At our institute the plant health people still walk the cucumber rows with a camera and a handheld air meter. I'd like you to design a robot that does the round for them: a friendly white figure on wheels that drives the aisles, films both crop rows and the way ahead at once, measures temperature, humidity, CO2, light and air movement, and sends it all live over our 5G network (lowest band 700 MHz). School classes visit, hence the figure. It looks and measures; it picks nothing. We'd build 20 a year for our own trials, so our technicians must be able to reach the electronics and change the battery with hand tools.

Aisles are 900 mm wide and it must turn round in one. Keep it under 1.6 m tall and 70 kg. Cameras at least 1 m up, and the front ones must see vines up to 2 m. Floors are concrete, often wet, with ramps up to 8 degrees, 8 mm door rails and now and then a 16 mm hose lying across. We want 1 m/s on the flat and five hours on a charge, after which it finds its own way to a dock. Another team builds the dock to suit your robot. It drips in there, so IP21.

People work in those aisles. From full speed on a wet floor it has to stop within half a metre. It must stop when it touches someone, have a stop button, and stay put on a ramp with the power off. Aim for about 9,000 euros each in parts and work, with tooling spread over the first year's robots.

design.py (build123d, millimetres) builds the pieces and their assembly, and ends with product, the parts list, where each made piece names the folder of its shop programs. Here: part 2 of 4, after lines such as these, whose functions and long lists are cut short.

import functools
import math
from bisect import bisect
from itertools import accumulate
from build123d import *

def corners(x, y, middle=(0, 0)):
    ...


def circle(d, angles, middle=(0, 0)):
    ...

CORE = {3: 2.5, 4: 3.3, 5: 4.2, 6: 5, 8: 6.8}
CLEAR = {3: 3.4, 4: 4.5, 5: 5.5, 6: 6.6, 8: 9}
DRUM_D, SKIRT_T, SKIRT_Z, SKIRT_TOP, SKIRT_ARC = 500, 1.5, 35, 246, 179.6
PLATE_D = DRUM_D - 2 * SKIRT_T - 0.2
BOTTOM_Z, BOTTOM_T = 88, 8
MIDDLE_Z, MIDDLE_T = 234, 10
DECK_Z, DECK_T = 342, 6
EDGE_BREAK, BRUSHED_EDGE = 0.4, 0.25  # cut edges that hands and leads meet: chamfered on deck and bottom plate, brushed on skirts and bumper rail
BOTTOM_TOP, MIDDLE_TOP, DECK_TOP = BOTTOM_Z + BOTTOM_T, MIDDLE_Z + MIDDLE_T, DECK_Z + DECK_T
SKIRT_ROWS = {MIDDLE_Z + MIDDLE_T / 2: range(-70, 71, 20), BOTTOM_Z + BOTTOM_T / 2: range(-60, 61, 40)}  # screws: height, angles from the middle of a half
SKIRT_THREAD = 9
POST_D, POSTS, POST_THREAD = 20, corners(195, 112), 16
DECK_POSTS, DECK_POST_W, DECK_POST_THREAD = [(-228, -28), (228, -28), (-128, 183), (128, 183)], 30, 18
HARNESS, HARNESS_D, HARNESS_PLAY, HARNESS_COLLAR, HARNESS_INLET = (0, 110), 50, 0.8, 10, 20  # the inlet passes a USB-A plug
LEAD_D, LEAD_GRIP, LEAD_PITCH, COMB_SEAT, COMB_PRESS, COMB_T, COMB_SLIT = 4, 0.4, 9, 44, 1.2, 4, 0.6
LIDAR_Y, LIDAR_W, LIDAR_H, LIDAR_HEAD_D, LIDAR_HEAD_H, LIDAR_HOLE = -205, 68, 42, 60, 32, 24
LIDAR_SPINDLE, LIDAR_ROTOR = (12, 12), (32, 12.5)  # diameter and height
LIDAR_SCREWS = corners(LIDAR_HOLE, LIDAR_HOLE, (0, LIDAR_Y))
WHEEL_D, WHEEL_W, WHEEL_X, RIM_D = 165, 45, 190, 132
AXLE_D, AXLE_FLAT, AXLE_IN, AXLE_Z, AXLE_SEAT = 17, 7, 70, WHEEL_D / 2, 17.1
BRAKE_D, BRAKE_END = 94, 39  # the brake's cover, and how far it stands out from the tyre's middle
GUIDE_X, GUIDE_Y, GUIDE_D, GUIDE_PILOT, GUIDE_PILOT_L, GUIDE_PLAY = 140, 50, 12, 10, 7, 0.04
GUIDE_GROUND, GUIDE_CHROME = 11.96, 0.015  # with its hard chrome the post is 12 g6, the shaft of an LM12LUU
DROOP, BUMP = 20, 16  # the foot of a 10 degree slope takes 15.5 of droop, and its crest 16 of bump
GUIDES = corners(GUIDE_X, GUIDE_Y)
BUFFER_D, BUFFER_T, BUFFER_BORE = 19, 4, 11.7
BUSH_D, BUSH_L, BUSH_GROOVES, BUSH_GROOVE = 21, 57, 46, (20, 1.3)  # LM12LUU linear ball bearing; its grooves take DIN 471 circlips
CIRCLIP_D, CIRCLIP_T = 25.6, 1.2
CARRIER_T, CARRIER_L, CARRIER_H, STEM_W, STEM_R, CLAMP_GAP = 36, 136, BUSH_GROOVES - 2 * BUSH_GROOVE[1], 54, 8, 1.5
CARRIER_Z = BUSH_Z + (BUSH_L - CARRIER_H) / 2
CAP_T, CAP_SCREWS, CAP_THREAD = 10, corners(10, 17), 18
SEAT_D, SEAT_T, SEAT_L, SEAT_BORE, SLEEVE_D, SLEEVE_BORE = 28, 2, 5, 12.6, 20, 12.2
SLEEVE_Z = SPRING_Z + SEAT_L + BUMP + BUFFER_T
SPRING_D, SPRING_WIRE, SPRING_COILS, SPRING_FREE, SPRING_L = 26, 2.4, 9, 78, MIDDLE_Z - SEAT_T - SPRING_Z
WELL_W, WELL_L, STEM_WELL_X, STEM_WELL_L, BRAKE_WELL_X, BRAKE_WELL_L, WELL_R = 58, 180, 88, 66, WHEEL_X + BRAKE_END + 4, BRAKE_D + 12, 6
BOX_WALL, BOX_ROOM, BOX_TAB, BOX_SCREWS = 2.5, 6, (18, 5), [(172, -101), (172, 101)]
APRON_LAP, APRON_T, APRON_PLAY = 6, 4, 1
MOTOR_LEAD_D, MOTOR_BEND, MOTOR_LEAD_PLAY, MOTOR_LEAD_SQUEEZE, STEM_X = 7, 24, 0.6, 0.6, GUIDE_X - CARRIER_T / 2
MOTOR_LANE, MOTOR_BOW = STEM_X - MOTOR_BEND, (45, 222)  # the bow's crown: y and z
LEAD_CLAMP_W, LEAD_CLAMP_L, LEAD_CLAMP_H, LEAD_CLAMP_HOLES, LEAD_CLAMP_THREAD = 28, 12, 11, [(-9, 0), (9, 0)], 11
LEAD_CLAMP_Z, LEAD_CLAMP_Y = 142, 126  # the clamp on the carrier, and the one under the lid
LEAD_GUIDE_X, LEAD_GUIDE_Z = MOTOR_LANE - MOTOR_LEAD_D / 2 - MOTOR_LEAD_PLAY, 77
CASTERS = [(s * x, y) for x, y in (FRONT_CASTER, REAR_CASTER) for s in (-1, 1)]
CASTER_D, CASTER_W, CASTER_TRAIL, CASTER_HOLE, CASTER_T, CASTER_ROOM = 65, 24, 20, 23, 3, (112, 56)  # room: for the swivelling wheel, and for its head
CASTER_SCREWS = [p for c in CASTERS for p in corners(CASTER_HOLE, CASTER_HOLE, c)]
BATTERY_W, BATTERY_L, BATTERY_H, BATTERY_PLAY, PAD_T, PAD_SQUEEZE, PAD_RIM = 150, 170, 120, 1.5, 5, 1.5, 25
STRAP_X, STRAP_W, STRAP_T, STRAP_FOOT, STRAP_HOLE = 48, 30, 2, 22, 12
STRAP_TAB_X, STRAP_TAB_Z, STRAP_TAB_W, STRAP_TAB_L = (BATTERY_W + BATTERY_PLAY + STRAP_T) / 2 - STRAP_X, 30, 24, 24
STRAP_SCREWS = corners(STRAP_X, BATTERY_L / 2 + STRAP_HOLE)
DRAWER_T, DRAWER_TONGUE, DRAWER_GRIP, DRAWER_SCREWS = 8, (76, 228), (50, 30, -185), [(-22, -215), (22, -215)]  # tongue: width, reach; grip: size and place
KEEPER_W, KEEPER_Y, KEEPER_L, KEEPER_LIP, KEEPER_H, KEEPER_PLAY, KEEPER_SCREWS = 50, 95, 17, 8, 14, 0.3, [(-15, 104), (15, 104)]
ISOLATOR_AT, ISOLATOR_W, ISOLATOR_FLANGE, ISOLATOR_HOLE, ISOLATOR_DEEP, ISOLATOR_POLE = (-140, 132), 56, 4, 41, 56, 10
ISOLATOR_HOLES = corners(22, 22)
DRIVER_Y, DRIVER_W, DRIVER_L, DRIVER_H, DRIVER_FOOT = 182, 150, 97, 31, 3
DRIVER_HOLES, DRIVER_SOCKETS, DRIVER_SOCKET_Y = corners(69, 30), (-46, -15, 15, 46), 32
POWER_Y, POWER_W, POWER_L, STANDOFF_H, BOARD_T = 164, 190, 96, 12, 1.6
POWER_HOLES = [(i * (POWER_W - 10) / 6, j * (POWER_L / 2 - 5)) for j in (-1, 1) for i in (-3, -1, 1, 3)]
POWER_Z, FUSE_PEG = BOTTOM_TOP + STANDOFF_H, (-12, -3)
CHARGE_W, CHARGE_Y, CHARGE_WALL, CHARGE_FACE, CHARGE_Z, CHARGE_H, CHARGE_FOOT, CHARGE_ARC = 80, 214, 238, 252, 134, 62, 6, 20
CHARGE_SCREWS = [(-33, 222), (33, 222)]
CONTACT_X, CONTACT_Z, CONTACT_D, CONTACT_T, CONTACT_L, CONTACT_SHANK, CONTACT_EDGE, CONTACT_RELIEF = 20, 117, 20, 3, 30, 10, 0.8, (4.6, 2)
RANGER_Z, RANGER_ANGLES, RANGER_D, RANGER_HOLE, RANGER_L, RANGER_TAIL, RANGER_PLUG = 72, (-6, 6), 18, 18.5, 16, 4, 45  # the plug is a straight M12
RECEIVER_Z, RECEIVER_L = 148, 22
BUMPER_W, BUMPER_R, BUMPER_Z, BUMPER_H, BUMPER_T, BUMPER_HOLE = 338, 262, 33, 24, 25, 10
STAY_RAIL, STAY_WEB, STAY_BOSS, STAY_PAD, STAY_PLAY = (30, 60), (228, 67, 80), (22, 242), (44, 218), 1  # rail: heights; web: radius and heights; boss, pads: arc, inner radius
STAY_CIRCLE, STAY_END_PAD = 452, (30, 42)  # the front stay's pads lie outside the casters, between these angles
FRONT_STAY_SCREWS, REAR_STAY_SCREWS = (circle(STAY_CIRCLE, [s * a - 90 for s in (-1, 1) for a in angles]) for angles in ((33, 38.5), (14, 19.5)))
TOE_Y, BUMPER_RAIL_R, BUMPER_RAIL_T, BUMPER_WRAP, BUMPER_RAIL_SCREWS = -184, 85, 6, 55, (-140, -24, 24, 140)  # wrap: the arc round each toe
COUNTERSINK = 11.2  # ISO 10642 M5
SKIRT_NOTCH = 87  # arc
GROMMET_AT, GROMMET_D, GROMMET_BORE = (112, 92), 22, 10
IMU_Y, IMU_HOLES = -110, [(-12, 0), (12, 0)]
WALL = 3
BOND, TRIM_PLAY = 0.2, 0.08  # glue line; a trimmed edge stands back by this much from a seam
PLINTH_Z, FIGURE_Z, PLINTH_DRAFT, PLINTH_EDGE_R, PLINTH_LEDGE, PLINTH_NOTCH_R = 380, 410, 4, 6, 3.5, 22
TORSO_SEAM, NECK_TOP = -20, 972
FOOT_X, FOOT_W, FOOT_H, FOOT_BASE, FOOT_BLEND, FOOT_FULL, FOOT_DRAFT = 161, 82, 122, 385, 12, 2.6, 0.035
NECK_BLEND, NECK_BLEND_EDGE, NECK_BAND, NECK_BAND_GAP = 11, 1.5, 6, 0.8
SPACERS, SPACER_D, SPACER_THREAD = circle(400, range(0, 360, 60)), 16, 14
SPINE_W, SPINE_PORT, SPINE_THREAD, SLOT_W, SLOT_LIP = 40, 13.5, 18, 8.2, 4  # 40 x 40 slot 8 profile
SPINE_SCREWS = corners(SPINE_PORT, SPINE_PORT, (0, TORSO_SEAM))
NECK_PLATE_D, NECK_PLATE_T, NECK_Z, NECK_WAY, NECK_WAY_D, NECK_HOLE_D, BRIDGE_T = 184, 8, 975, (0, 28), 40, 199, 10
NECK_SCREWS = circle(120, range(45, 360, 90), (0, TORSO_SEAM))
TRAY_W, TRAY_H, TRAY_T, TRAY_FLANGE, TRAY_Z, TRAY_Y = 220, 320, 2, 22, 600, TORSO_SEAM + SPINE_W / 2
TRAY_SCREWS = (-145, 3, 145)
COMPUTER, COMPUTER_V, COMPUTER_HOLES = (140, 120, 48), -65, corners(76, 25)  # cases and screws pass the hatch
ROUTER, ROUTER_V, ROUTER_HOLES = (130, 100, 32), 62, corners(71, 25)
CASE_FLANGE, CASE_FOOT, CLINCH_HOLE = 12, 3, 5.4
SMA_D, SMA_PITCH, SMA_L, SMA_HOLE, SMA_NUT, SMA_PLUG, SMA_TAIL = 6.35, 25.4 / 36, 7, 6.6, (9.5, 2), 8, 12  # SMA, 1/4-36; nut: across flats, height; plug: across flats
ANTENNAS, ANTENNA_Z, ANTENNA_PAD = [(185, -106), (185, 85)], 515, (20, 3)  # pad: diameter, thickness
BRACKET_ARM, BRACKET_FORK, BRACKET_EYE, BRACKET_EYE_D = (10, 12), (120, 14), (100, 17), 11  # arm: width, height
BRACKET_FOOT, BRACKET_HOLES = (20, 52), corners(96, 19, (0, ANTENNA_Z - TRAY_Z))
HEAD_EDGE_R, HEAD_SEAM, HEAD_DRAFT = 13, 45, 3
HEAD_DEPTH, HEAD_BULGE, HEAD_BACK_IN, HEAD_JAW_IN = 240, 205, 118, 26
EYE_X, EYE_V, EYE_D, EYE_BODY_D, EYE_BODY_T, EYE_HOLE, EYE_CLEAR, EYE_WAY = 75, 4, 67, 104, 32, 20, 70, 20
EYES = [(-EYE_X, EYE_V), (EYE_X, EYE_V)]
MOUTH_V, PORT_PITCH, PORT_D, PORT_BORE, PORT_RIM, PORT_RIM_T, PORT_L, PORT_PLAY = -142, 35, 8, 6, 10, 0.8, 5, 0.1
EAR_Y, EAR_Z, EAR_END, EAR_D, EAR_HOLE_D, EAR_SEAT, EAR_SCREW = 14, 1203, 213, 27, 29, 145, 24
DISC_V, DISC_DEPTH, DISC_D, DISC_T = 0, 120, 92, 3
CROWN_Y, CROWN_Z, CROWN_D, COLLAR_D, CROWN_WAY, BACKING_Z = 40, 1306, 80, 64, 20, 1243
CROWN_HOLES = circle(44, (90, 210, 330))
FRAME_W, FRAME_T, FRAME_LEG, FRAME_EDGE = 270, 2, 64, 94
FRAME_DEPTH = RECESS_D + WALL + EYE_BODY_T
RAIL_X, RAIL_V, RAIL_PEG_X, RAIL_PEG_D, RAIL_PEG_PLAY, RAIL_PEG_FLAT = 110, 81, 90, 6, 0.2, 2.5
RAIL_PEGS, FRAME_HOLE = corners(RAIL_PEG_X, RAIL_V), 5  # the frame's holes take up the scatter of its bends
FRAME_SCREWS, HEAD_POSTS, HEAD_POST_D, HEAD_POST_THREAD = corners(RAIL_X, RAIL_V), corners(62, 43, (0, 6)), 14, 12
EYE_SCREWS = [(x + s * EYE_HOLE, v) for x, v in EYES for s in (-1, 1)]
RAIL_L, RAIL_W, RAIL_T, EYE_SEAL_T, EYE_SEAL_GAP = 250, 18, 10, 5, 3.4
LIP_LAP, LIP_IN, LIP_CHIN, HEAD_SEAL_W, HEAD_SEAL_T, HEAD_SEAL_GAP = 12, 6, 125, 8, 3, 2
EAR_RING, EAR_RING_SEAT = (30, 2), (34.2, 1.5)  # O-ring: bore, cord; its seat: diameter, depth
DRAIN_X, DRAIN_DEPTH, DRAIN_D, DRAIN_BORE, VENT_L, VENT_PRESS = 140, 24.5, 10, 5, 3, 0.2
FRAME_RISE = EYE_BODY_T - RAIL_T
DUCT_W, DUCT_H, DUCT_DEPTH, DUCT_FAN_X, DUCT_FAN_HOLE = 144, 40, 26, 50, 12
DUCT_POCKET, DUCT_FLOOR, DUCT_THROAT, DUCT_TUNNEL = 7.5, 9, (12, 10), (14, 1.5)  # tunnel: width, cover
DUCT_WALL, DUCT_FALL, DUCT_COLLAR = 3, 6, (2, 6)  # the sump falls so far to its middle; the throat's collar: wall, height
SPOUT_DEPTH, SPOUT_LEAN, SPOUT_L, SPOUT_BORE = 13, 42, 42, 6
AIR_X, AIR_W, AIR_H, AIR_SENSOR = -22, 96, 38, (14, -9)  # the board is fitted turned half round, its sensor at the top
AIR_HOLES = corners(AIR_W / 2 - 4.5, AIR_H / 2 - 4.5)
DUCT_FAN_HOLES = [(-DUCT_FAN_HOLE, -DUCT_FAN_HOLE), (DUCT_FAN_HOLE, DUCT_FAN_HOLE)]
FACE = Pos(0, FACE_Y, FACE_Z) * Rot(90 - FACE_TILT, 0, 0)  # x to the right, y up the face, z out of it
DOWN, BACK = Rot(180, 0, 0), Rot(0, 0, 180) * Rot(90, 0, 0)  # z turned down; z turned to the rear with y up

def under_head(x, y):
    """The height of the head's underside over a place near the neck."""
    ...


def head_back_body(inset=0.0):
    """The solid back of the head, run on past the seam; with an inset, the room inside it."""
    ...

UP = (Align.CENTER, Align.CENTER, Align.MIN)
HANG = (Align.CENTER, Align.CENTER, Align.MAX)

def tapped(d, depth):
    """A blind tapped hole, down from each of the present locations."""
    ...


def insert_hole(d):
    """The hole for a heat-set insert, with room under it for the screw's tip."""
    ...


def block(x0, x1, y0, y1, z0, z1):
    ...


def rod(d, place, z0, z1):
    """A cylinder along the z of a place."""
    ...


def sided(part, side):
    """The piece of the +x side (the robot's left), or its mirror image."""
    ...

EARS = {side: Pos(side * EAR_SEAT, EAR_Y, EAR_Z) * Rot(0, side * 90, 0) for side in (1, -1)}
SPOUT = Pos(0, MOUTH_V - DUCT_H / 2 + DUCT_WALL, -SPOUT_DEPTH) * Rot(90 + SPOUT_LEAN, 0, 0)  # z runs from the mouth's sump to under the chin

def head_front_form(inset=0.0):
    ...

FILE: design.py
def make_eye_seal():
    """Adhesive foam at its free thickness; the camera squeezes it against the back of the recess."""
    with BuildPart() as seal:
        Cylinder(EYE_CLEAR / 2 + 11, EYE_SEAL_T, align=UP)
        Hole(EYE_CLEAR / 2 + 3)
    return seal.part


def make_face_rail():
    """Screwed to the head frame first, then bonded behind the recess. A round and a flatted peg locate it in holes that are cut in one set-up with the eyes."""
    peg, top = (RAIL_PEG_D - RAIL_PEG_PLAY) / 2, RAIL_T + WALL
    with BuildPart() as rail:
        with Locations((-RAIL_PEG_X, 0), (RAIL_PEG_X, 0)):
            add(turned((0, 0), (peg, 0), (peg, top - 0.6), (peg - 0.6, top), (0, top)))
        with Locations(*[(RAIL_PEG_X + s * (RAIL_PEG_FLAT + RAIL_PEG_D) / 2, 0) for s in (1, -1)]):
            Box(RAIL_PEG_D, RAIL_PEG_D, top, align=UP, mode=Mode.SUBTRACT)
        with BuildSketch():
            RectangleRounded(RAIL_L, RAIL_W, 4)
        extrude(amount=RAIL_T)
        with Locations(*[Pos(s * RAIL_X, 0) * DOWN for s in (1, -1)]):
            insert_hole(4)
    return rail.part


def make_port_eyelet():
    with BuildPart() as eyelet:
        Cylinder(PORT_RIM / 2, PORT_RIM_T, align=UP)
        Cylinder((PORT_D - PORT_PLAY) / 2, PORT_L, align=HANG)
        Hole(PORT_BORE / 2)
    return eyelet.part


def skull_room(inset):
    """The back of the head where it stands on the robot."""
    return FACE * head_back_body(inset)


@functools.cache
def ear_disc():
    with BuildPart() as disc:
        add(rod(DISC_D, Pos(0, DISC_V, -DISC_DEPTH) * Rot(0, 90, 0), 160, 220))
        add(head_back_body(-DISC_T), mode=Mode.INTERSECT)
        add(head_back_body(-BOND), mode=Mode.SUBTRACT)
    return disc.part


def make_left_ear_disc():
    return sided(ear_disc(), 1)


def make_right_ear_disc():
    return sided(ear_disc(), -1)


@functools.cache
def ear_mount():
    """Bonded inside the head; seats an ear camera and its O-ring."""
    with BuildPart() as mount:
        with BuildSketch(Plane(EARS[1])):
            SlotOverall(2 * EAR_SCREW + 14, 40, rotation=90)
        extrude(amount=60)
        add(skull_room(WALL + BOND), mode=Mode.INTERSECT)
        add(rod(EAR_HOLE_D, EARS[1], -1, 70), mode=Mode.SUBTRACT)
        add(rod(EAR_RING_SEAT[0], EARS[1], -1, EAR_RING_SEAT[1]), mode=Mode.SUBTRACT)
        with Locations(*[EARS[1] * Pos(0, s * EAR_SCREW) * DOWN for s in (1, -1)]):
            insert_hole(3)
    return mount.part


def make_left_ear_mount():
    return sided(ear_mount(), 1)


def make_right_ear_mount():
    return sided(ear_mount(), -1)


def crown_ring(z0, z1, inset, mode):
    with BuildPart() as ring:
        with BuildSketch(Plane.XY.offset(z0)):
            with Locations((0, CROWN_Y)):
                Circle(COLLAR_D / 2)
                Circle(CROWN_WAY / 2, mode=Mode.SUBTRACT)
                with Locations(*CROWN_HOLES):
                    Circle(CLEAR[4] / 2, mode=Mode.SUBTRACT)
        extrude(amount=z1 - z0)
        add(skull_room(inset), mode=mode)
    return ring.part


def make_crown_collar():
    """Stands the wind sensor upright on the sloping crown."""
    return crown_ring(BACKING_Z, CROWN_Z, -BOND / 2, Mode.SUBTRACT)


def make_crown_backing():
    """A level seat for the sensor's screws, behind the lips."""
    with BuildPart() as backing:
        add(crown_ring(BACKING_Z, CROWN_Z, WALL + BOND / 2, Mode.INTERSECT))
        split(bisect_by=Plane(FACE * Pos(0, 0, -HEAD_SEAM - LIP_LAP - 1)), keep=Keep.BOTTOM)
    return backing.part


def make_neck_bridge():
    """Bonded across the head's neck hole and bolted to the neck plate."""
    with BuildPart() as bridge:
        add(block(-128, 128, TORSO_SEAM - 58, TORSO_SEAM + 76, NECK_Z - 40, NECK_Z + BRIDGE_T))
        add(skull_room(WALL + BOND), mode=Mode.INTERSECT)
        add(rod(NECK_HOLE_D + 1, Pos(0, TORSO_SEAM, NECK_Z), -50, 0), mode=Mode.SUBTRACT)
        with BuildSketch(Plane.XY.offset(NECK_Z)):
            with Locations((0, TORSO_SEAM)):
                RectangleRounded(SPINE_W + 2, SPINE_W + 2, 7)
            with Locations(NECK_WAY):
                Circle(COMB_SEAT / 2)
            with Locations(*NECK_SCREWS):
                Circle(CLEAR[6] / 2)
        extrude(amount=BRIDGE_T, mode=Mode.SUBTRACT)
    return bridge.part


def make_neck_collar():
    """Bonded under the head, clear of the neck; it blends the one into the other, and narrows to a band that stands free under the flat back of the head."""
    bore, sections = NECK_HOLE_D / 2, []
    for turn in range(-90, 91, 6):
        behind = math.sin(math.radians(max(turn, 0))) ** 12
        reach, gap = NECK_BLEND + (NECK_BAND - NECK_BLEND) * behind, BOND / 2 + NECK_BAND_GAP * behind

        def at(r, drop):
            x, y = circle(2 * (bore + r), [turn], (0, TORSO_SEAM))[0]
            return Vector(x, y, under_head(x, y) - gap - drop)
        top = [at(reach * k / 3, 0) for k in range(4)]
        tip, foot = at(reach, NECK_BLEND_EDGE), at(NECK_BLEND_EDGE, NECK_BLEND)
        heel = Vector(top[0].X, top[0].Y, foot.Z)
        sections.append(Wire([Edge.make_spline(top, parameters=[0, 1, 2, 3]), Edge.make_line(top[-1], tip), Edge.make_bezier(tip, at(NECK_BLEND_EDGE, NECK_BLEND_EDGE), foot),
                              Edge.make_line(foot, heel), Edge.make_line(heel, top[0])]))
    with BuildPart() as collar:
        add(Solid.make_loft(sections))
        mirror(about=Plane.YZ)
    return collar.part


def make_mouth_duct():
    """Gathers the air of the four mouth ports, and sends it up through a throat onto the sensor, then past the board's other parts to the fan. Its back is z = 0.
    Water falls into a sump 21 mm under the throat and leaves by the spout; if that clogs, it spills from the ports, which lie lower than the throat's lip."""
    high, (side, low), (lip, rise) = DUCT_DEPTH - WALL, (DUCT_W / 2 - DUCT_WALL, DUCT_WALL - DUCT_H / 2), DUCT_COLLAR
    throat, in_duct = (AIR_X - AIR_SENSOR[0], -AIR_SENSOR[1]), Pos(0, -MOUTH_V, DUCT_DEPTH)
    with BuildPart() as spout:
        add(rod(DRAIN_D, SPOUT, -4, SPOUT_L))
        add(head_front_form(WALL + BOND / 2), mode=Mode.INTERSECT)
    with BuildPart() as duct:
        with BuildSketch():
            RectangleRounded(DUCT_W, DUCT_H, 4)
        extrude(amount=high)
        add(in_duct * spout.part)
        with BuildSketch(Plane.XY.offset(DUCT_FLOOR)):
            Polygon((0, low), (side, low + DUCT_FALL), (side, -low), (-side, -low), (-side, low + DUCT_FALL), align=None)
        extrude(amount=high, mode=Mode.SUBTRACT)
        with BuildSketch(Plane.XY.offset(DUCT_FLOOR)):
            with Locations(throat):
                RectangleRounded(DUCT_THROAT[0] + 2 * lip, DUCT_THROAT[1] + 2 * lip, 3 + lip)
        extrude(amount=rise)
        with BuildSketch():
            with Locations((AIR_X, 0)):
                RectangleRounded(AIR_W - 18, AIR_H - 5, 3)
            with Locations((DUCT_FAN_X, 0)):
                Circle(DUCT_FAN_HOLE + 0.5)
        extrude(amount=DUCT_POCKET, mode=Mode.SUBTRACT)
        with BuildSketch():
            with Locations(throat):
                RectangleRounded(*DUCT_THROAT, 3)
        extrude(amount=DUCT_FLOOR + rise, mode=Mode.SUBTRACT)
        add(block(AIR_X, DUCT_FAN_X, -DUCT_TUNNEL[0] / 2, DUCT_TUNNEL[0] / 2, DUCT_TUNNEL[1], DUCT_POCKET), mode=Mode.SUBTRACT)
        add(rod(SPOUT_BORE, in_duct * SPOUT, -4, SPOUT_L), mode=Mode.SUBTRACT)
        with Locations(*[Pos(AIR_X + x, v) * DOWN for x, v in AIR_HOLES], *[Pos(DUCT_FAN_X + x, v) * DOWN for x, v in DUCT_FAN_HOLES]):
            insert_hole(3)
    return duct.part


def bent_strip(points, thickness, width):
    """A strip along x, bent to a line of (y, z) through the middle of its thickness; inside radius: one thickness."""
    with BuildPart() as strip:
        with BuildSketch(Plane.YZ):
            with BuildLine():
                FilletPolyline(*points, radius=1.5 * thickness)
            trace(line_width=thickness)
        extrude(amount=width / 2, both=True)
    return strip.part


def make_head_frame():
    """A hat section behind the recess; it carries the eye cameras and the posts. The back of its web is z = 0."""
    web, brim = FRAME_T / 2, FRAME_RISE + FRAME_T / 2
    with BuildPart() as frame:
        add(bent_strip([(-FRAME_EDGE, brim), (-FRAME_LEG, brim), (-FRAME_LEG, web), (FRAME_LEG, web), (FRAME_LEG, brim), (FRAME_EDGE, brim)], FRAME_T, FRAME_W))
        for d, places in ((CLEAR[5], HEAD_POSTS), (CLEAR[4], EYE_SCREWS), (FRAME_HOLE, FRAME_SCREWS), (EYE_WAY, EYES)):
            with Locations(*places):
                Hole(d / 2)
    return frame.part


def pillar(d, length, thread, depth):
    """A round post, chamfered and tapped at both ends."""
    with BuildPart() as post:
        Cylinder(d / 2, length, align=UP)
        chamfer(post.edges().filter_by(GeomType.CIRCLE), 0.5)
        with Locations(Pos(0, 0, length), DOWN):
            tapped(thread, depth)
    return post.part


HEAD_POST_L = HEAD_DEPTH - WALL - FRAME_DEPTH - FRAME_T


def make_head_post():
    return pillar(HEAD_POST_D, HEAD_POST_L, 5, HEAD_POST_THREAD)


def circuit_board(width, length, holes, pegs=()):
    with BuildPart() as board:
        with BuildSketch():
            RectangleRounded(width, length, 3)
            with Locations(*holes):
                Circle(3.2 / 2, mode=Mode.SUBTRACT)
            for peg in pegs:
                with Locations(peg):
                    Circle(2.4 / 2, mode=Mode.SUBTRACT)
        extrude(amount=BOARD_T)
    return board.part


def make_air_board():
    return circuit_board(AIR_W, AIR_H, AIR_HOLES)


def make_power_board():
    return circuit_board(POWER_W, POWER_L, POWER_HOLES, [FUSE_PEG])


# ---------------------------------------------------------------- chassis
HALVES = [Rot(0, 0, 0), Rot(0, 0, 180)]  # left and right running gear; front and rear skirt


def on_drum(angle, z, radius=DRUM_D / 2):
    """A frame on the drum, that far round from the front, z pointing out and y up."""
    return Rot(0, 0, angle) * Pos(0, -radius, z) * Rot(90, 0, 0)


def arc_of(profile, arc):
    """A section of (radius, z) swept through an arc about the front."""
    with BuildPart() as swept:
        with BuildSketch(Plane(Rot(0, 0, -90 - arc / 2) * Rot(90, 0, 0))):
            add(profile)
        revolve(axis=Axis.Z, revolution_arc=arc)
    return swept.part


def band(r0, r1, z0, z1):
    return Face(Wire.make_polygon([(r0, z0), (r1, z0), (r1, z1), (r0, z1)]))


def edge_holes(thickness, row):
    return [half * on_drum(a, thickness / 2, PLATE_D / 2) for half in HALVES for a in row]


def bottom_plate_outline():
    with BuildSketch() as outline:
        Circle(PLATE_D / 2)
        with Locations((WHEEL_X, 0), (-WHEEL_X, 0)):
            Rectangle(WELL_W, WELL_L, mode=Mode.SUBTRACT)
        with Locations(*[(s * (STEM_WELL_X + WHEEL_X) / 2, 0) for s in (1, -1)]):
            Rectangle(WHEEL_X - STEM_WELL_X, STEM_WELL_L, mode=Mode.SUBTRACT)
        with Locations(*[(s * (BRAKE_WELL_X + WHEEL_X) / 2, 0) for s in (1, -1)]):
            Rectangle(BRAKE_WELL_X - WHEEL_X, BRAKE_WELL_L, mode=Mode.SUBTRACT)
        fillet([v for v in outline.vertices() if abs(v.X) < PLATE_D / 2 - 10], WELL_R)
    return outline.sketch


def both_ends(points):
    """Places of one half of the chassis, and the same on the other."""
    return [(s * x, s * y) for s in (1, -1) for x, y in points]


STAY_SCREWS = FRONT_STAY_SCREWS + [(-x, -y) for x, y in REAR_STAY_SCREWS]
BOTTOM_TAPS = {6: CASTER_SCREWS + STAY_SCREWS + DRAWER_SCREWS, 5: KEEPER_SCREWS, 4: CHARGE_SCREWS + both_ends(BOX_SCREWS), 3: [(x, POWER_Y + y) for x, y in POWER_HOLES]}
MIDDLE_HOLES = {CLEAR[6]: POSTS, CLEAR[8]: DECK_POSTS, CLEAR[3]: LIDAR_SCREWS, HARNESS_D: [HARNESS], ISOLATOR_HOLE: [ISOLATOR_AT]}
DECK_HOLES = {CLEAR[6]: SPACERS + SPINE_SCREWS, CLEAR[8]: DECK_POSTS}
MIDDLE_TAPS = {4: [(x, DRIVER_Y + y) for x, y in DRIVER_HOLES] + [(ISOLATOR_AT[0] + x, ISOLATOR_AT[1] + y) for x, y in ISOLATOR_HOLES]
               + [(s * MOTOR_LANE + x, LEAD_CLAMP_Y) for s in (1, -1) for x, _ in LEAD_CLAMP_HOLES]}
IMU_SCREWS = [(x, IMU_Y + y) for x, y in IMU_HOLES]
NECK_HOLES = {CLEAR[6]: SPINE_SCREWS, NECK_WAY_D: [NECK_WAY]}
NECK_TAPS = {6: NECK_SCREWS}
LOWER_ROW, UPPER_ROW = (SKIRT_ROWS[z] for z in sorted(SKIRT_ROWS))


def through(*groups):
    """Through holes: each group gives the places for its diameters."""
    for group in groups:
        for d, places in group.items():
            with Locations(*places):
                Hole(d / 2)


def make_bottom_plate():
    """The datum of the chassis, with a well for each wheel."""
    with BuildPart() as plate:
        extrude(bottom_plate_outline(), BOTTOM_T)
        through({GROMMET_D: [GROMMET_AT]})
        chamfer(plate.faces().filter_by(Plane.XY).edges(), EDGE_BREAK)
        through({CLEAR[6]: POSTS, GUIDE_PILOT: GUIDES})
        for d, places in BOTTOM_TAPS.items():
            with Locations(*[Pos(p) * DOWN for p in places]):
                CounterSinkHole(d / 2, d / 2 + EDGE_BREAK, BOTTOM_T, 90)
        with Locations(*edge_holes(BOTTOM_T, LOWER_ROW)):
            tapped(4, SKIRT_THREAD)
    return plate.part


def make_middle_plate():
    """Closes the drum, carries lidar and deck posts, and spreads the heat of the motor driver under it."""
    with BuildPart() as plate:
        Cylinder(PLATE_D / 2, MIDDLE_T, align=UP)
        through(MIDDLE_HOLES, MIDDLE_TAPS, {GUIDE_PILOT: GUIDES})
        with Locations(*edge_holes(MIDDLE_T, UPPER_ROW)):
            tapped(4, SKIRT_THREAD)
    return plate.part


def make_deck():
    with BuildPart() as deck:
        Cylinder(PLATE_D / 2, DECK_T, align=UP)
        through({HARNESS_D: [HARNESS]})
        chamfer(deck.edges().filter_by(GeomType.CIRCLE), EDGE_BREAK)
        through(DECK_HOLES, {CLEAR[4]: IMU_SCREWS})
    return deck.part


def make_neck_plate():
    """Tops the spine and carries the head; the neck stands 2 mm clear of it."""
    with BuildPart() as plate:
        with Locations((0, TORSO_SEAM)):
            Cylinder(NECK_PLATE_D / 2, NECK_PLATE_T, align=UP)
        through(NECK_HOLES, NECK_TAPS)
    return plate.part


SKIRT_NOTCHES = [(SKIRT_NOTCH, SKIRT_Z - 1, CASTER_D), (STAY_BOSS[0] + 1, SKIRT_Z - 1, BOTTOM_Z)]  # arc and heights
CHARGE_WINDOW = (CHARGE_ARC, CHARGE_Z - CHARGE_H / 2 - 1, CHARGE_Z + CHARGE_H / 2 + 1)


def skirt_half(openings):
    """A plain cover: nothing that has a lead is fixed to it."""
    with BuildPart() as skirt:
        add(arc_of(band(DRUM_D / 2 - SKIRT_T, DRUM_D / 2, SKIRT_Z, SKIRT_TOP), SKIRT_ARC))
        for arc, low, high in openings:
            add(arc_of(band(DRUM_D / 2 - 5, DRUM_D / 2 + 5, low, high), arc), mode=Mode.SUBTRACT)
        chamfer(skirt.faces().sort_by(SortBy.AREA)[-2:].edges(), BRUSHED_EDGE)
        with Locations(*[on_drum(a, z) for z, row in SKIRT_ROWS.items() for a in row]):
            Hole(CLEAR[4] / 2, 4)
    return skirt.part


def make_front_skirt():
    return skirt_half(SKIRT_NOTCHES)


def make_rear_skirt():
    return skirt_half([*SKIRT_NOTCHES, CHARGE_WINDOW])


def bumper_span(width=BUMPER_W):
    return block(-width / 2, width / 2, -DRUM_D, 0, 0, BOTTOM_TOP)


def round_toes(profile):
    """A section of (radius, z) that runs straight from toe to toe, and on round each."""
    with BuildPart() as swept:
        with BuildSketch(Plane(Pos(0, TOE_Y) * Rot(0, 0, -90) * Rot(90, 0, 0))):
            add(profile)
        extrude(amount=FOOT_X, both=True)
        with Locations(*[Pos(s * FOOT_X, TOE_Y) * Rot(0, 0, s * BUMPER_WRAP / 2) for s in (1, -1)]):
            add(arc_of(profile, BUMPER_WRAP))
    return swept.part


def on_rail(x, depth=0):
    """A frame on the middle line of the bumper's rail, so far behind its face, z pointing ahead."""
    return Pos(x, TOE_Y - BUMPER_RAIL_R + depth, BUMPER_Z + BUMPER_H / 2) * Rot(90, 0, 0)


STAY_R = PLATE_D / 2 - 0.4


def stay(width, front, pads, screws):
    """What both stays have: a web inside the skirt, pads under the bottom plate, and a boss for two rangers."""
    out, (low, high), (web, under, over) = STAY_R, STAY_RAIL, STAY_WEB
    with BuildPart() as body:
        add(front)
        add(arc_of(Face(Wire.make_polygon([(out + 1, high - 12), (out + 1, high - 1), (out, high - 1), (out, over), (web, over), (web, under), (out - 8, under), (out - 8, high - 4), (out, high - 12)])), 90))
        for start, end in pads:
            add(arc_of(band(STAY_PAD[1], out, under, BOTTOM_Z), abs(end - start)), rotation=(0, 0, (start + end) / 2))
        add(arc_of(band(STAY_PAD[1] - 1, STAY_BOSS[1], low, BOTTOM_Z), STAY_BOSS[0]), mode=Mode.SUBTRACT)
        add(arc_of(band(STAY_BOSS[1], DRUM_D / 2, high - 1, BOTTOM_Z - STAY_PLAY), STAY_BOSS[0]))
        add(bumper_span(width), mode=Mode.INTERSECT)
        with Locations(*[(x, y, BOTTOM_Z) for x, y in screws]):
            Hole(CLEAR[6] / 2, BOTTOM_Z - under + 1)
        with Locations(*[on_drum(a, RANGER_Z) for a in RANGER_ANGLES]):
            Hole(RANGER_HOLE / 2, 12)
        with Locations(on_drum(0, BUMPER_Z + BUMPER_H / 2, BUMPER_R)):  # passes the edge's plug
            Hole(BUMPER_HOLE / 2, 20)
    return body.part


def make_bumper_stay():
    """Carries the front edge's rail and two rangers, and leads a knock past the casters into the bottom plate."""
    with BuildPart() as nose:
        add(block(-FOOT_X, FOOT_X, TOE_Y - BUMPER_RAIL_R + BUMPER_RAIL_T, 0, *STAY_RAIL))
        Hole(STAY_R)
    with BuildPart() as front:
        add(stay(2 * FOOT_X, nose.part, [[s * a for a in STAY_END_PAD] for s in (1, -1)], FRONT_STAY_SCREWS))
        with Locations(*CASTERS[:2]):
            for d, top in zip(CASTER_ROOM, (CASTER_D + 5, BOTTOM_Z)):
                Cylinder(d / 2, top, align=UP, mode=Mode.SUBTRACT)
        with Locations(*[on_rail(x, BUMPER_RAIL_T) for x in BUMPER_RAIL_SCREWS]):
            insert_hole(5)
    return front.part


def make_rear_stay():
    """Carries the rear edge and two rangers; its wings reach round the casters."""
    return stay(BUMPER_W, arc_of(band(STAY_R, BUMPER_R, *STAY_RAIL), 90), [(-STAY_PAD[0] / 2, STAY_PAD[0] / 2)], REAR_STAY_SCREWS)


def make_bumper_rail():
    """Backs the front edge; the motors' peak of 290 N at a tip bends it with 125 MPa."""
    with BuildPart() as rail:
        add(round_toes(band(BUMPER_RAIL_R - BUMPER_RAIL_T, BUMPER_RAIL_R, *STAY_RAIL)))
        chamfer(rail.faces().filter_by(Axis.Z).edges() + rail.faces().sort_by(SortBy.AREA)[:2].edges(), BRUSHED_EDGE)
        with Locations(*[on_rail(x) for x in BUMPER_RAIL_SCREWS]):
            CounterSinkHole(CLEAR[5] / 2, COUNTERSINK / 2, BUMPER_RAIL_T + 1, 90)
        with Locations(on_rail(0)):
            Hole(BUMPER_HOLE / 2, BUMPER_RAIL_T + 1)
    return rail.part


POST_L, DECK_POST_L, SPACER_L, SPINE_L = MIDDLE_Z - BOTTOM_TOP, DECK_Z - MIDDLE_TOP, FIGURE_Z - WALL - DECK_TOP, NECK_Z - NECK_PLATE_T - DECK_TOP


def make_chassis_post():
    return pillar(POST_D, POST_L, 6, POST_THREAD)


def make_plinth_spacer():
    return pillar(SPACER_D, SPACER_L, 6, SPACER_THREAD)


def slotted_section(width, depth, chamber, ports):
    """A square aluminium profile with an 8 mm T-slot in each face, and bores at their tapping size."""
    face, lip = width / 2, width / 2 - SLOT_LIP * width / SPINE_W
    slot = [(face + 1, SLOT_W / 2), (lip, SLOT_W / 2), (lip, chamber / 2), (face - depth + 3, chamber / 2), (face - depth, chamber / 2 - 3)]
    with BuildSketch() as section:
        RectangleRounded(width, width, 2)
        with PolarLocations(0, 4):
            Polygon(*slot, *[(x, -y) for x, y in slot[::-1]], align=None, mode=Mode.SUBTRACT)
        for d, places in ports.items():
            with Locations(*places):
                Circle(d / 2, mode=Mode.SUBTRACT)
    return section.sketch


def deck_post_section():
    return slotted_section(DECK_POST_W, 8.5, 12, {CORE[8]: [(0, 0)]})


def spine_section():
    return slotted_section(SPINE_W, 12, 15, {CORE[8]: [(0, 0)], CORE[6]: corners(SPINE_PORT, SPINE_PORT)})


def make_deck_post():
    with BuildPart() as post:
        extrude(deck_post_section(), DECK_POST_L)
        with Locations(Pos(0, 0, DECK_POST_L), DOWN):
            Hole(8 / 2, DECK_POST_THREAD)
    return post.part


def make_spine():
    """Carries tray and head."""
    with BuildPart() as spine:
        extrude(spine_section(), SPINE_L)
        with Locations(*[(x, y, z) for x, y in corners(SPINE_PORT, SPINE_PORT) for z in (0, SPINE_L)]):
            Hole(6 / 2, SPINE_THREAD)
    return spine.part


SLEEVE_TOP = DECK_TOP + HARNESS_COLLAR
INLET_Z = MIDDLE_TOP + HARNESS_INLET / 2 + 5

def make_cable_comb():
    """A slit rubber disc that grips up to nine leads."""
    with BuildPart() as comb:
        with BuildSketch():
            Circle((COMB_SEAT + COMB_PRESS) / 2)
            with GridLocations(LEAD_PITCH, LEAD_PITCH, 3, 3):
                Circle((LEAD_D - LEAD_GRIP) / 2, mode=Mode.SUBTRACT)
            with Locations(*[(i * LEAD_PITCH, -LEAD_PITCH) for i in (-1, 0, 1)]):
                Rectangle(COMB_SLIT, COMB_SEAT, align=(Align.CENTER, Align.MIN), mode=Mode.SUBTRACT)
        extrude(amount=COMB_T)
    return comb.part


def make_inlet_plug():
    """A slit rubber disc that closes the sleeve's inlet round the lidar's lead."""
    with BuildPart() as plug:
        with BuildSketch():
            Circle((HARNESS_INLET + COMB_PRESS / 2) / 2)
            Circle((LEAD_D - LEAD_GRIP) / 2, mode=Mode.SUBTRACT)
            Rectangle(COMB_SLIT, HARNESS_INLET, align=(Align.CENTER, Align.MIN), mode=Mode.SUBTRACT)
        extrude(amount=COMB_T)
    return plug.part


def make_harness_sleeve():
    """Shields the harness where it crosses the lidar gap; its collar keeps out water from the deck, and the lidar's lead enters at its foot."""
    with BuildPart() as sleeve:
        Cylinder(HARNESS_D / 2 + 3, DECK_POST_L - HARNESS_PLAY, align=UP)
        with Locations((0, 0, -MIDDLE_T)):
            Cylinder((HARNESS_D - HARNESS_PLAY) / 2, SLEEVE_TOP - MIDDLE_Z, align=UP)
        chamfer(sleeve.edges().group_by(Axis.Z)[0] + sleeve.edges().group_by(Axis.Z)[-1], 0.8)
        with Locations((0, 0, SLEEVE_TOP - MIDDLE_TOP)):
            CounterBoreHole(COMB_SEAT / 2 - 1.5, COMB_SEAT / 2, COMB_T)
        add(rod(HARNESS_INLET, Pos(0, 0, HARNESS_INLET / 2 + 5) * Rot(90, 0, 0), 0, 40), mode=Mode.SUBTRACT)
    return sleeve.part


# ---------------------------------------------------------------- suspension
def make_guide_post():
    """A hardened shaft, piloted in both plates."""
    with BuildPart() as post:
        Cylinder(GUIDE_GROUND / 2, POST_L, align=UP)
        with Locations((0, 0, POST_L / 2)):
            Cylinder((GUIDE_PILOT - GUIDE_PLAY) / 2, POST_L + 2 * GUIDE_PILOT_L)
        chamfer(post.edges().filter_by(GeomType.CIRCLE).filter_by(lambda e: e.radius > GUIDE_PILOT / 2 or not 0 <= round(e.arc_center.Z) <= POST_L), 0.5)
        with Locations((0, 0, POST_L + GUIDE_PILOT_L)):
            tapped(6, POST_THREAD)
    return post.part


STEM_Z = AXLE_Z - AXLE_FLAT + CLAMP_GAP


def carrier_outline():
    """Seen along the axle: a bar over two guides, and a stem with the axle's seat."""
    with BuildSketch() as outline:
        with Locations((0, CARRIER_Z + CARRIER_H / 2)):
            Rectangle(CARRIER_L, CARRIER_H)
        with Locations((0, (STEM_Z + CARRIER_Z) / 2)):
            Rectangle(STEM_W, CARRIER_Z - STEM_Z)
        fillet([v for v in outline.vertices() if abs(v.Y - CARRIER_Z) < 0.1 and abs(v.X) < STEM_W], STEM_R + 1)
        chamfer([v for v in outline.vertices() if abs(v.X) > STEM_W or v.Y < AXLE_Z], 1)
        with Locations((0, AXLE_Z + AXLE_D / 2 - AXLE_SEAT)):
            SlotOverall(2 * AXLE_SEAT, AXLE_SEAT, rotation=90, mode=Mode.SUBTRACT)
    return outline.sketch


def make_wheel_carrier():
    with BuildPart() as carrier:
        extrude(Plane.YZ * carrier_outline(), CARRIER_T / 2, both=True)
        with Locations((0, GUIDE_Y, CARRIER_Z), (0, -GUIDE_Y, CARRIER_Z)):
            Hole(BUSH_D / 2)
        with Locations(*[Pos(x, y, STEM_Z) * DOWN for x, y in CAP_SCREWS]):
            tapped(8, CAP_THREAD)
        with Locations(*[Pos(-CARRIER_T / 2, y, LEAD_CLAMP_Z) * Rot(0, -90, 0) for y, _ in LEAD_CLAMP_HOLES]):
            tapped(4, LEAD_CLAMP_THREAD)
    return carrier.part


def make_axle_cap():
    """Presses on the axle's flat with 12 kN, its screws at 5 N m; a gap to the carrier stays open."""
    with BuildPart() as cap:
        with BuildSketch():
            RectangleRounded(CARRIER_T + 4, STEM_W, 5)
        extrude(amount=CAP_T)
        through({CLEAR[8]: CAP_SCREWS})
    return cap.part


def make_lead_guide():
    """Rides on the carrier. The motor's lead lies sunk in its groove, round the bend from the axle and up through the apron, which never touches it."""
    face, bed, groove = LEAD_GUIDE_X, MOTOR_LANE + MOTOR_LEAD_D / 2, MOTOR_LEAD_D + MOTOR_LEAD_PLAY
    half, top = LEAD_CLAMP_W / 2, LEAD_CLAMP_Z + LEAD_CLAMP_L / 2
    with BuildPart() as guide:
        add(block(face, STEM_X, -half, half, LEAD_GUIDE_Z, top + 2))
        add(block(face, bed, -half, half, top - LEAD_CLAMP_L - 0.5, top + 2), mode=Mode.SUBTRACT)
        fillet(guide.edges().group_by(Axis.Z)[-1].sort_by(Axis.X)[0], 2)
        with BuildSketch(Plane.XZ):
            add(band(face, STEM_X, LEAD_GUIDE_Z, top))
            with Locations((STEM_X, top)):
                SlotCenterToCenter(2 * (top - AXLE_Z - MOTOR_BEND), 2 * (STEM_X - bed), rotation=90, mode=Mode.SUBTRACT)
        extrude(amount=groove / 2, both=True, mode=Mode.SUBTRACT)
        add(rod(AXLE_D + 2, Pos(WHEEL_X - AXLE_IN - 1, 0, AXLE_Z) * Rot(0, 90, 0), 0, 10), mode=Mode.SUBTRACT)
        with Locations(*[Pos(bed, y, LEAD_CLAMP_Z) * Rot(0, -90, 0) for y, _ in LEAD_CLAMP_HOLES]):
            Hole(CLEAR[4] / 2)
    return guide.part


def make_lead_clamp():
    """A saddle whose groove is shallower than the motor's lead, so that it squeezes the sheath."""
    with BuildPart() as clamp:
        with BuildSketch(Plane.XZ):
            Rectangle(LEAD_CLAMP_W, LEAD_CLAMP_H, align=(Align.CENTER, Align.MIN))
            SlotOverall(2 * (MOTOR_LEAD_D - MOTOR_LEAD_SQUEEZE), MOTOR_LEAD_D, rotation=90, mode=Mode.SUBTRACT)
        extrude(amount=LEAD_CLAMP_L / 2, both=True)
        chamfer([e for e in clamp.edges() if abs(e.center().X) < MOTOR_LEAD_D and abs(e.center().Y) > 1 and e.center().Z < MOTOR_LEAD_D], 1)
        through({CLEAR[4]: LEAD_CLAMP_HOLES})
    return clamp.part


def make_spring_seat():
    """Lies on the linear bearing and centres the spring."""
    with BuildPart() as seat:
        Cylinder(SLEEVE_D / 2, SEAT_L, align=HANG)
        chamfer(seat.edges().group_by(Axis.Z)[0], 0.5)
        Cylinder(SEAT_D / 2, SEAT_T, align=UP)
        Hole(SEAT_BORE / 2)
    return seat.part


SLEEVE_L = MIDDLE_Z - SEAT_T - SLEEVE_Z


def make_spring_sleeve():
    """Seats and guides the spring, and ends the upward travel."""
    with BuildPart() as sleeve:
        Cylinder(SLEEVE_D / 2, SLEEVE_L, align=HANG)
        chamfer(sleeve.edges().group_by(Axis.Z)[0], 0.5)
        Cylinder(SEAT_D / 2, SEAT_T, align=UP)
        Hole(SLEEVE_BORE / 2)
    return sleeve.part


def ring(outside, bore, height):
    with BuildPart() as piece:
        Cylinder(outside / 2, height, align=UP)
        Hole(bore / 2)
    return piece.part


def make_buffer_ring():
    return ring(BUFFER_D, BUFFER_BORE, BUFFER_T)


def make_wheel_spring():
    return ring(SPRING_D, SPRING_D - 2 * SPRING_WIRE, SPRING_L)


def arch(x0, x1, width, top):
    """A block along x with a round top, from below the bottom plate."""
    with BuildPart() as piece:
        with BuildSketch(Plane.YZ.offset(x0)):
            with Locations((0, top - width)):
                SlotOverall(2 * width, width, rotation=90)
        extrude(amount=x1 - x0)
    return piece.part


def make_wheel_box():
    """Covers a wheel and its brake, and keeps what the tyre throws off the guides and the electrics."""
    inner, outer = WHEEL_X - WELL_W / 2 + 1, WHEEL_X + WELL_W / 2
    with BuildPart() as box:
        for grow, mode in ((BOX_WALL, Mode.ADD), (0, Mode.SUBTRACT)):
            add(arch(inner - grow, outer + grow, WELL_L + 2 * grow, WHEEL_D + BUMP + BOX_ROOM + grow), mode=mode)
            add(arch(WHEEL_X, BRAKE_WELL_X + grow, BRAKE_WELL_L + 2 * grow, AXLE_Z + BRAKE_D / 2 + BUMP + BOX_ROOM + grow), mode=mode)
        add(arch(inner - 2 * BOX_WALL, WHEEL_X, AXLE_D + 4, AXLE_Z + AXLE_D / 2 + BUMP + 2), mode=Mode.SUBTRACT)
        split(bisect_by=Plane.XY.offset(BOTTOM_TOP))
        for x, y in BOX_SCREWS:
            add(block(x - BOX_TAB[0] / 2, x + BOX_TAB[0] / 2, *sorted((math.copysign(WELL_L / 2 + 1, y), y + math.copysign(7, y))), BOTTOM_TOP, BOTTOM_TOP + BOX_TAB[1]))
        through({CLEAR[4]: BOX_SCREWS})
    return box.part


def make_well_apron():
    """Closes the well round the carrier's stem and the lead's guide."""
    start, end, window = STEM_WELL_X - APRON_LAP, WHEEL_X - WELL_W / 2 + 1 - BOX_WALL - 0.5, WHEEL_X - AXLE_IN - APRON_PLAY
    with BuildPart() as apron:
        with BuildSketch():
            with Locations(((start + end) / 2, 0)):
                RectangleRounded(end - start, STEM_WELL_L + 2 * APRON_LAP, 2)
            with Locations((end, 0)):
                Rectangle(2 * (end - window), STEM_W + 2 * APRON_PLAY, mode=Mode.SUBTRACT)
                Rectangle(2 * (end - LEAD_GUIDE_X + APRON_PLAY), LEAD_CLAMP_W + 2 * APRON_PLAY, mode=Mode.SUBTRACT)
        extrude(amount=APRON_T)
    return apron.part


# ---------------------------------------------------------------- holders for the electrics
DRAWER_TOP = BOTTOM_TOP + DRAWER_T
BATTERY_Z, STRAP_H = DRAWER_TOP + PAD_T - PAD_SQUEEZE, PAD_T - PAD_SQUEEZE + BATTERY_H


def drawer_outline():
    with BuildSketch() as outline:
        RectangleRounded(BATTERY_W, BATTERY_L + 2 * STRAP_FOOT, 6)
        with Locations((0, -DRAWER_TONGUE[1] / 2)):
            RectangleRounded(*DRAWER_TONGUE, 6)
        with Locations((0, KEEPER_Y)):
            Rectangle(KEEPER_W + 2 * KEEPER_PLAY, 2 * STRAP_FOOT, align=(Align.CENTER, Align.MIN), mode=Mode.SUBTRACT)
        chamfer([v for v in outline.vertices().group_by(Axis.Y)[-1] if abs(v.X) < KEEPER_W], 3)
        RectangleRounded(BATTERY_W - 2 * PAD_RIM, BATTERY_L - 4 - 2 * PAD_RIM, 8, mode=Mode.SUBTRACT)
        with Locations((0, DRAWER_GRIP[2])):
            RectangleRounded(*DRAWER_GRIP[:2], 8, mode=Mode.SUBTRACT)
    return outline.sketch


def make_battery_drawer():
    """Carries pack and straps. With the front skirt off and its two screws out, it slides from under the keeper and out at the front."""
    with BuildPart() as drawer:
        extrude(drawer_outline(), DRAWER_T)
        through({5: STRAP_SCREWS, CLEAR[6]: DRAWER_SCREWS})
    return drawer.part


def make_drawer_keeper():
    """Centres the drawer's far end, and holds it down by a lip."""
    back, lip, gap = KEEPER_Y + KEEPER_PLAY, KEEPER_Y - KEEPER_LIP, DRAWER_T + KEEPER_PLAY
    with BuildPart() as keeper:
        with BuildSketch(Plane.YZ):
            Polygon((back, 0), (KEEPER_Y + KEEPER_L, 0), (KEEPER_Y + KEEPER_L, KEEPER_H), (lip, KEEPER_H), (lip, gap + 2), (lip + 2, gap), (back, gap), align=None)
        extrude(amount=KEEPER_W / 2, both=True)
        through({CLEAR[5]: KEEPER_SCREWS})
    return keeper.part


def make_battery_pad():
    """Foam at its free thickness; squeezed by the straps, it takes up the pack's tolerance."""
    with BuildPart() as pad:
        with BuildSketch():
            RectangleRounded(BATTERY_W, BATTERY_L - 4, 8)
            RectangleRounded(BATTERY_W - 2 * PAD_RIM, BATTERY_L - 4 - 2 * PAD_RIM, 8, mode=Mode.SUBTRACT)
        extrude(amount=PAD_T)
    return pad.part


def make_battery_strap():
    """A hat over the pack; a tab on each leg is bent round the pack's corner and stops it sideways."""
    leg, foot, low, top = BATTERY_L / 2 + STRAP_T / 2, BATTERY_L / 2 + STRAP_FOOT, STRAP_T / 2, STRAP_H + STRAP_T / 2
    with BuildPart() as strap:
        add(bent_strip([(-foot, low), (-leg, low), (-leg, top), (leg, top), (leg, low), (foot, low)], STRAP_T, STRAP_W))
        with Locations(Pos(0, 0, STRAP_TAB_Z) * Rot(0, 90, 0)):
            add([bent_strip([(s * leg, 0), (s * leg, STRAP_TAB_X), (s * (leg - STRAP_TAB_L), STRAP_TAB_X)], STRAP_T, STRAP_TAB_W) for s in (1, -1)])
        through({CLEAR[5]: [(0, s * (BATTERY_L / 2 + STRAP_HOLE)) for s in (1, -1)]})
    return strap.part


TRAY_HOLES = {CLEAR[5]: [(0, v) for v in TRAY_SCREWS],
              CLINCH_HOLE: [(x, COMPUTER_V + v) for x, v in COMPUTER_HOLES] + [(x, ROUTER_V + v) for x, v in ROUTER_HOLES] + BRACKET_HOLES}


def make_electronics_tray():
    """A channel whose front lies on the spine at z = 0."""
    side, web = TRAY_W / 2 - TRAY_T / 2, TRAY_T / 2
    with BuildPart() as tray:
        add(bent_strip([(-side, -TRAY_FLANGE), (-side, web), (side, web), (side, -TRAY_FLANGE)], TRAY_T, TRAY_H), rotation=(0, 0, 90))
        through(TRAY_HOLES)
    return tray.part


def make_antenna_bracket():
    """A fork on the tray's edge that holds one antenna ahead of it and one behind, with an eye for their leads; turned over, it fits the other side."""
    (wide, high), (pad, thin), (foot_w, foot_h) = BRACKET_ARM, ANTENNA_PAD, BRACKET_FOOT
    middle, seat = BRACKET_HOLES[-1][0], TRAY_Y + TRAY_T
    with BuildPart() as bracket:
        with BuildSketch():
            add(band(middle - foot_w / 2, BRACKET_FORK[0] + wide, seat, BRACKET_EYE[1] + BRACKET_EYE_D))
            for place in ANTENNAS:
                SlotCenterPoint((Vector(BRACKET_FORK) + Vector(place)) / 2, place, wide)
        extrude(amount=high / 2, both=True)
        with Locations(*ANTENNAS):
            Hole(pad / 2 - 2)
            Cylinder(pad / 2, thin)
        through({SMA_HOLE: ANTENNAS, BRACKET_EYE_D: [BRACKET_EYE]})
        with Locations(Pos(middle, seat, 0) * BACK):
            Box(foot_w, foot_h, CASE_FOOT, align=UP)
        with Locations(*[Pos(x, seat, TRAY_Z + v - ANTENNA_Z) * BACK for x, v in BRACKET_HOLES if x > 0]):
            Hole(CLEAR[4] / 2, CASE_FOOT + 1)
    return bracket.part


def make_charging_block():
    """Holds the two dock contacts apart from the chassis, and the receiver that steers by the dock's beacon."""
    with BuildPart() as holder:
        add(block(-CHARGE_W / 2, CHARGE_W / 2, CHARGE_Y, CHARGE_WALL + 4, BOTTOM_TOP, BOTTOM_TOP + CHARGE_FOOT))
        with BuildSketch(Plane(Pos(0, CHARGE_WALL, CHARGE_Z) * BACK)):
            RectangleRounded(CHARGE_W, CHARGE_H, 3)
        extrude(amount=CHARGE_FACE - CHARGE_WALL)
        add(block(-CHARGE_W / 2, CHARGE_W / 2, CHARGE_WALL - 2, CHARGE_WALL + 4, BOTTOM_TOP, CHARGE_Z + CHARGE_H / 2))
        with Locations(*[(x, y, BOTTOM_TOP) for x, y in CHARGE_SCREWS]):
            Hole(CLEAR[4] / 2, 10)
        with Locations(*CONTACTS):
            Hole(CLEAR[6] / 2, 20)
        with Locations(RECEIVER):
            Hole(RANGER_HOLE / 2, 20)
    return holder.part


CONTACTS = [Pos(s * CONTACT_X, CHARGE_FACE, CONTACT_Z) * BACK for s in (1, -1)]
RECEIVER = Pos(0, CHARGE_FACE, RECEIVER_Z) * BACK


def make_charging_contact():
    with BuildPart() as contact:
        Cylinder(CONTACT_D / 2, CONTACT_T, align=UP)
        Cylinder(6 / 2, CONTACT_L, align=HANG)
        chamfer(contact.edges().group_by(Axis.Z)[0] + contact.edges().group_by(Axis.Z)[-1], CONTACT_EDGE)
        with Locations((0, 0, -CONTACT_SHANK)):  # thread relief
            add(ring(8, *CONTACT_RELIEF), mode=Mode.SUBTRACT)
    return contact.part


# ---------------------------------------------------------------- bought units
def turned(*profile):
    """A solid of revolution about z from its (radius, z) corners."""
    with BuildPart() as piece:
        with BuildSketch(Plane.XZ):
            Polygon(*profile, align=None)
        revolve(axis=Axis.Z)
    return piece.part


def make_hub_stator():
    """Hollow axle with its flat, 27 wound teeth, and the encoder's read head; z points outward."""
    with BuildPart() as stator:
        add(turned((0, -AXLE_IN), (AXLE_D / 2 - 0.8, -AXLE_IN), (AXLE_D / 2, 0.8 - AXLE_IN), (AXLE_D / 2, -12), (11, -12), (11, -4), (36, -4), (36, 4), (11, 4), (11, 10), (AXLE_D / 2, 10), (AXLE_D / 2, BRAKE_END - 3), (0, BRAKE_END - 3)))
        add(block(AXLE_FLAT, 12, -10, 10, -AXLE_IN, -30), mode=Mode.SUBTRACT)
        add(rod(8.5, Pos(), -AXLE_IN, -6), mode=Mode.SUBTRACT)
        with BuildSketch():
            Circle(38)
            Circle(34, mode=Mode.SUBTRACT)
            with PolarLocations(46, 27):
                Rectangle(18, 7)
        extrude(amount=11, both=True)
        add(block(-32, -20, -8, 8, -13, -4))
    return stator.part


def make_hub_rotor():
    """Rim, side covers and 30 magnets."""
    half, rim = WHEEL_W / 2 - 0.5, RIM_D / 2
    with BuildPart() as rotor:
        add(turned((14, half), (rim, half), (rim, -half), (17.5, -half), (17.5, -12), (16, -12), (16, -11), (19, -11), (19, -14), (22, -17), (59, -17),
                   (59, 17), (22, 17), (19, 14), (19, 9), (16, 9), (16, 10), (17.5, 10), (17.5, 20), (14, 20)))
        with BuildSketch():
            with PolarLocations(58, 30):
                Rectangle(4, 10)
        extrude(amount=12, both=True)
        with Locations((0, 0, -half)):
            with PolarLocations(61, 6):
                Cylinder(3.5, 1.5, align=HANG)
    return rotor.part


def make_brake_magnet():
    """The fixed half of the spring-applied brake, on the axle: coil in its pot, and the armature, drawn lifted."""
    face, r = WHEEL_W / 2 + 1.7, BRAKE_D / 2 - 3
    return turned((AXLE_D / 2, face + 3), (18, face + 3), (18, face), (r, face), (r, face + 2.5), (r - 2, face + 2.5), (r - 2, face + 3), (r, face + 3), (r, BRAKE_END - 3), (AXLE_D / 2, BRAKE_END - 3))


def make_brake_cover():
    """Turns with the hub: friction ring and sealed cap."""
    face, r = WHEEL_W / 2 - 0.5, BRAKE_D / 2
    return turned((26, face), (r, face), (r, BRAKE_END - 2), (r - 2, BRAKE_END), (0, BRAKE_END), (0, BRAKE_END - 2), (r - 2, BRAKE_END - 2), (r - 2, face + 2), (26, face + 2))


def make_linear_bearing():
    """LM12LUU, drawn without its balls."""
    with BuildPart() as bush:
        Cylinder(BUSH_D / 2, BUSH_L, align=UP)
        chamfer(bush.edges().filter_by(GeomType.CIRCLE), 0.5)
        Hole(GUIDE_D / 2)
        with Locations(*[(0, 0, z) for z in ((BUSH_L - BUSH_GROOVES) / 2, (BUSH_L + CARRIER_H) / 2)]):
            add(ring(BUSH_D + 2, *BUSH_GROOVE), mode=Mode.SUBTRACT)
    return bush.part


def make_circlip():
    with BuildPart() as clip:
        add(ring(CIRCLIP_D, BUSH_GROOVE[0], CIRCLIP_T))
        add(block(-1.5, 1.5, 0, CIRCLIP_D, 0, CIRCLIP_T), mode=Mode.SUBTRACT)
    return clip.part


def make_hub_tyre():
    """Solid rubber with two grooves."""
    with BuildPart() as tyre:
        Cylinder(WHEEL_D / 2, WHEEL_W)
        fillet(tyre.edges().filter_by(GeomType.CIRCLE), 9)
        Hole(RIM_D / 2)
        with Locations((0, 0, -7.5), (0, 0, 4.5)):
            add(ring(WHEEL_D + 2, WHEEL_D - 5, 3), mode=Mode.SUBTRACT)
    return tyre.part


def make_bearing_inner_ring():
    """Bearings and the casters' races are drawn without their balls."""
    return ring(22.8, 17, 10)


def make_bearing_outer_ring():
    return ring(35, 23, 10)


def make_caster_plate():
    """Origin on the floor, under the swivel."""
    with BuildPart() as plate:
        with BuildSketch(Plane.XY.offset(BOTTOM_Z)):
            RectangleRounded(2 * CASTER_HOLE + 14, 2 * CASTER_HOLE + 14, 7)
            with Locations(*corners(CASTER_HOLE, CASTER_HOLE)):
                Circle(CLEAR[6] / 2, mode=Mode.SUBTRACT)
        extrude(amount=-CASTER_T)
        add(turned((0, 86), (22, 86), (22, 78.05), (6, 78.05), (6, 71.95), (12, 71.95), (12, 69), (0, 69)))
    return plate.part


def make_caster_fork():
    cheek, axle = CASTER_W / 2 + 0.5, Pos(0, CASTER_TRAIL, CASTER_D / 2) * Rot(0, 90, 0)
    with BuildPart() as fork:
        with BuildSketch(Plane.YZ):
            Polygon((-15, 73), (CASTER_TRAIL - 9, 27), (CASTER_TRAIL - 4, 22), (CASTER_TRAIL + 6, 22), (CASTER_TRAIL + 11, 30), (CASTER_TRAIL + 8, 52), (15, 73), align=None)
        extrude(amount=cheek + 2.5, both=True)
        add(block(-cheek, cheek, -50, 50, 0, 72), mode=Mode.SUBTRACT)
        add(turned((6.05, 72), (23, 72), (23, 76), (21, 78), (6.05, 78)))
        add(rod(12.1, Pos(), 70, 80), mode=Mode.SUBTRACT)
        add(rod(8, axle, -cheek, cheek))
        for s in (1, -1):
            add(rod(13, axle, *sorted((s * (cheek + 2.5), s * (cheek + 5)))))
    return fork.part


def make_caster_wheel():
    with BuildPart() as wheel:
        Cylinder(CASTER_D / 2, CASTER_W)
        fillet(wheel.edges().filter_by(GeomType.CIRCLE), 6)
        Hole(8.1 / 2)
        with Locations((0, 0, CASTER_W / 2 - 4), (0, 0, -CASTER_W / 2)):
            add(ring(46, 22, 4), mode=Mode.SUBTRACT)
    return wheel.part


def make_lidar_base():
    with BuildPart() as base:
        with BuildSketch():
            RectangleRounded(LIDAR_W, LIDAR_W, 6)
        extrude(amount=LIDAR_H)
        chamfer(base.edges().group_by(Axis.Z)[-1], 2)
        add(block(-LIDAR_W, LIDAR_W, -LIDAR_W, 1 - LIDAR_W / 2, 26, 28), mode=Mode.SUBTRACT)
        add(rod(LIDAR_SPINDLE[0], Pos(0, 0, LIDAR_H), 0, LIDAR_SPINDLE[1]))  # the motor's stator
        add(rod(12, Pos(-LIDAR_W / 2, 16, 16) * Rot(0, -90, 0), 0, 8))  # socket
        with Locations(*[Pos(p) * DOWN for p in corners(LIDAR_HOLE, LIDAR_HOLE)]):
            tapped(3, 8)
    return base.part


def make_lidar_rotor():
    return ring(LIDAR_ROTOR[0], LIDAR_SPINDLE[0] + 0.1, LIDAR_ROTOR[1])


def make_lidar_head():
    with BuildPart() as head:
        Cylinder(LIDAR_HEAD_D / 2, LIDAR_HEAD_H, align=UP)
        fillet(head.edges().group_by(Axis.Z)[-1], 4)
        Cylinder(LIDAR_ROTOR[0] / 2, LIDAR_ROTOR[1], align=UP, mode=Mode.SUBTRACT)
        for x in (-11, 11):  # laser and receiver
            add(rod(12, Pos(x, 0, 17) * Rot(90, 0, 0), 23, 40), mode=Mode.SUBTRACT)
    return head.part


BATTERY_SOCKETS, BATTERY_SOCKET_Y, BATTERY_SOCKET_Z = {"power": (-15, 24), "gauge": (12, 12)}, -BATTERY_L / 2 - 10, 80  # place and width


def make_battery():
    """A sealed pack with sockets for power and data at the front."""
    with BuildPart() as pack:
        Box(BATTERY_W, BATTERY_L - BATTERY_PLAY, BATTERY_H, align=UP)
        fillet(pack.edges().filter_by(Axis.Z), 8)
        fillet(pack.edges().group_by(Axis.Z)[-1], 4)
        for x, width in BATTERY_SOCKETS.values():
            with Locations((x, BATTERY_SOCKET_Y + 6, BATTERY_SOCKET_Z)):
                Box(width, 12, 12)
    return pack.part
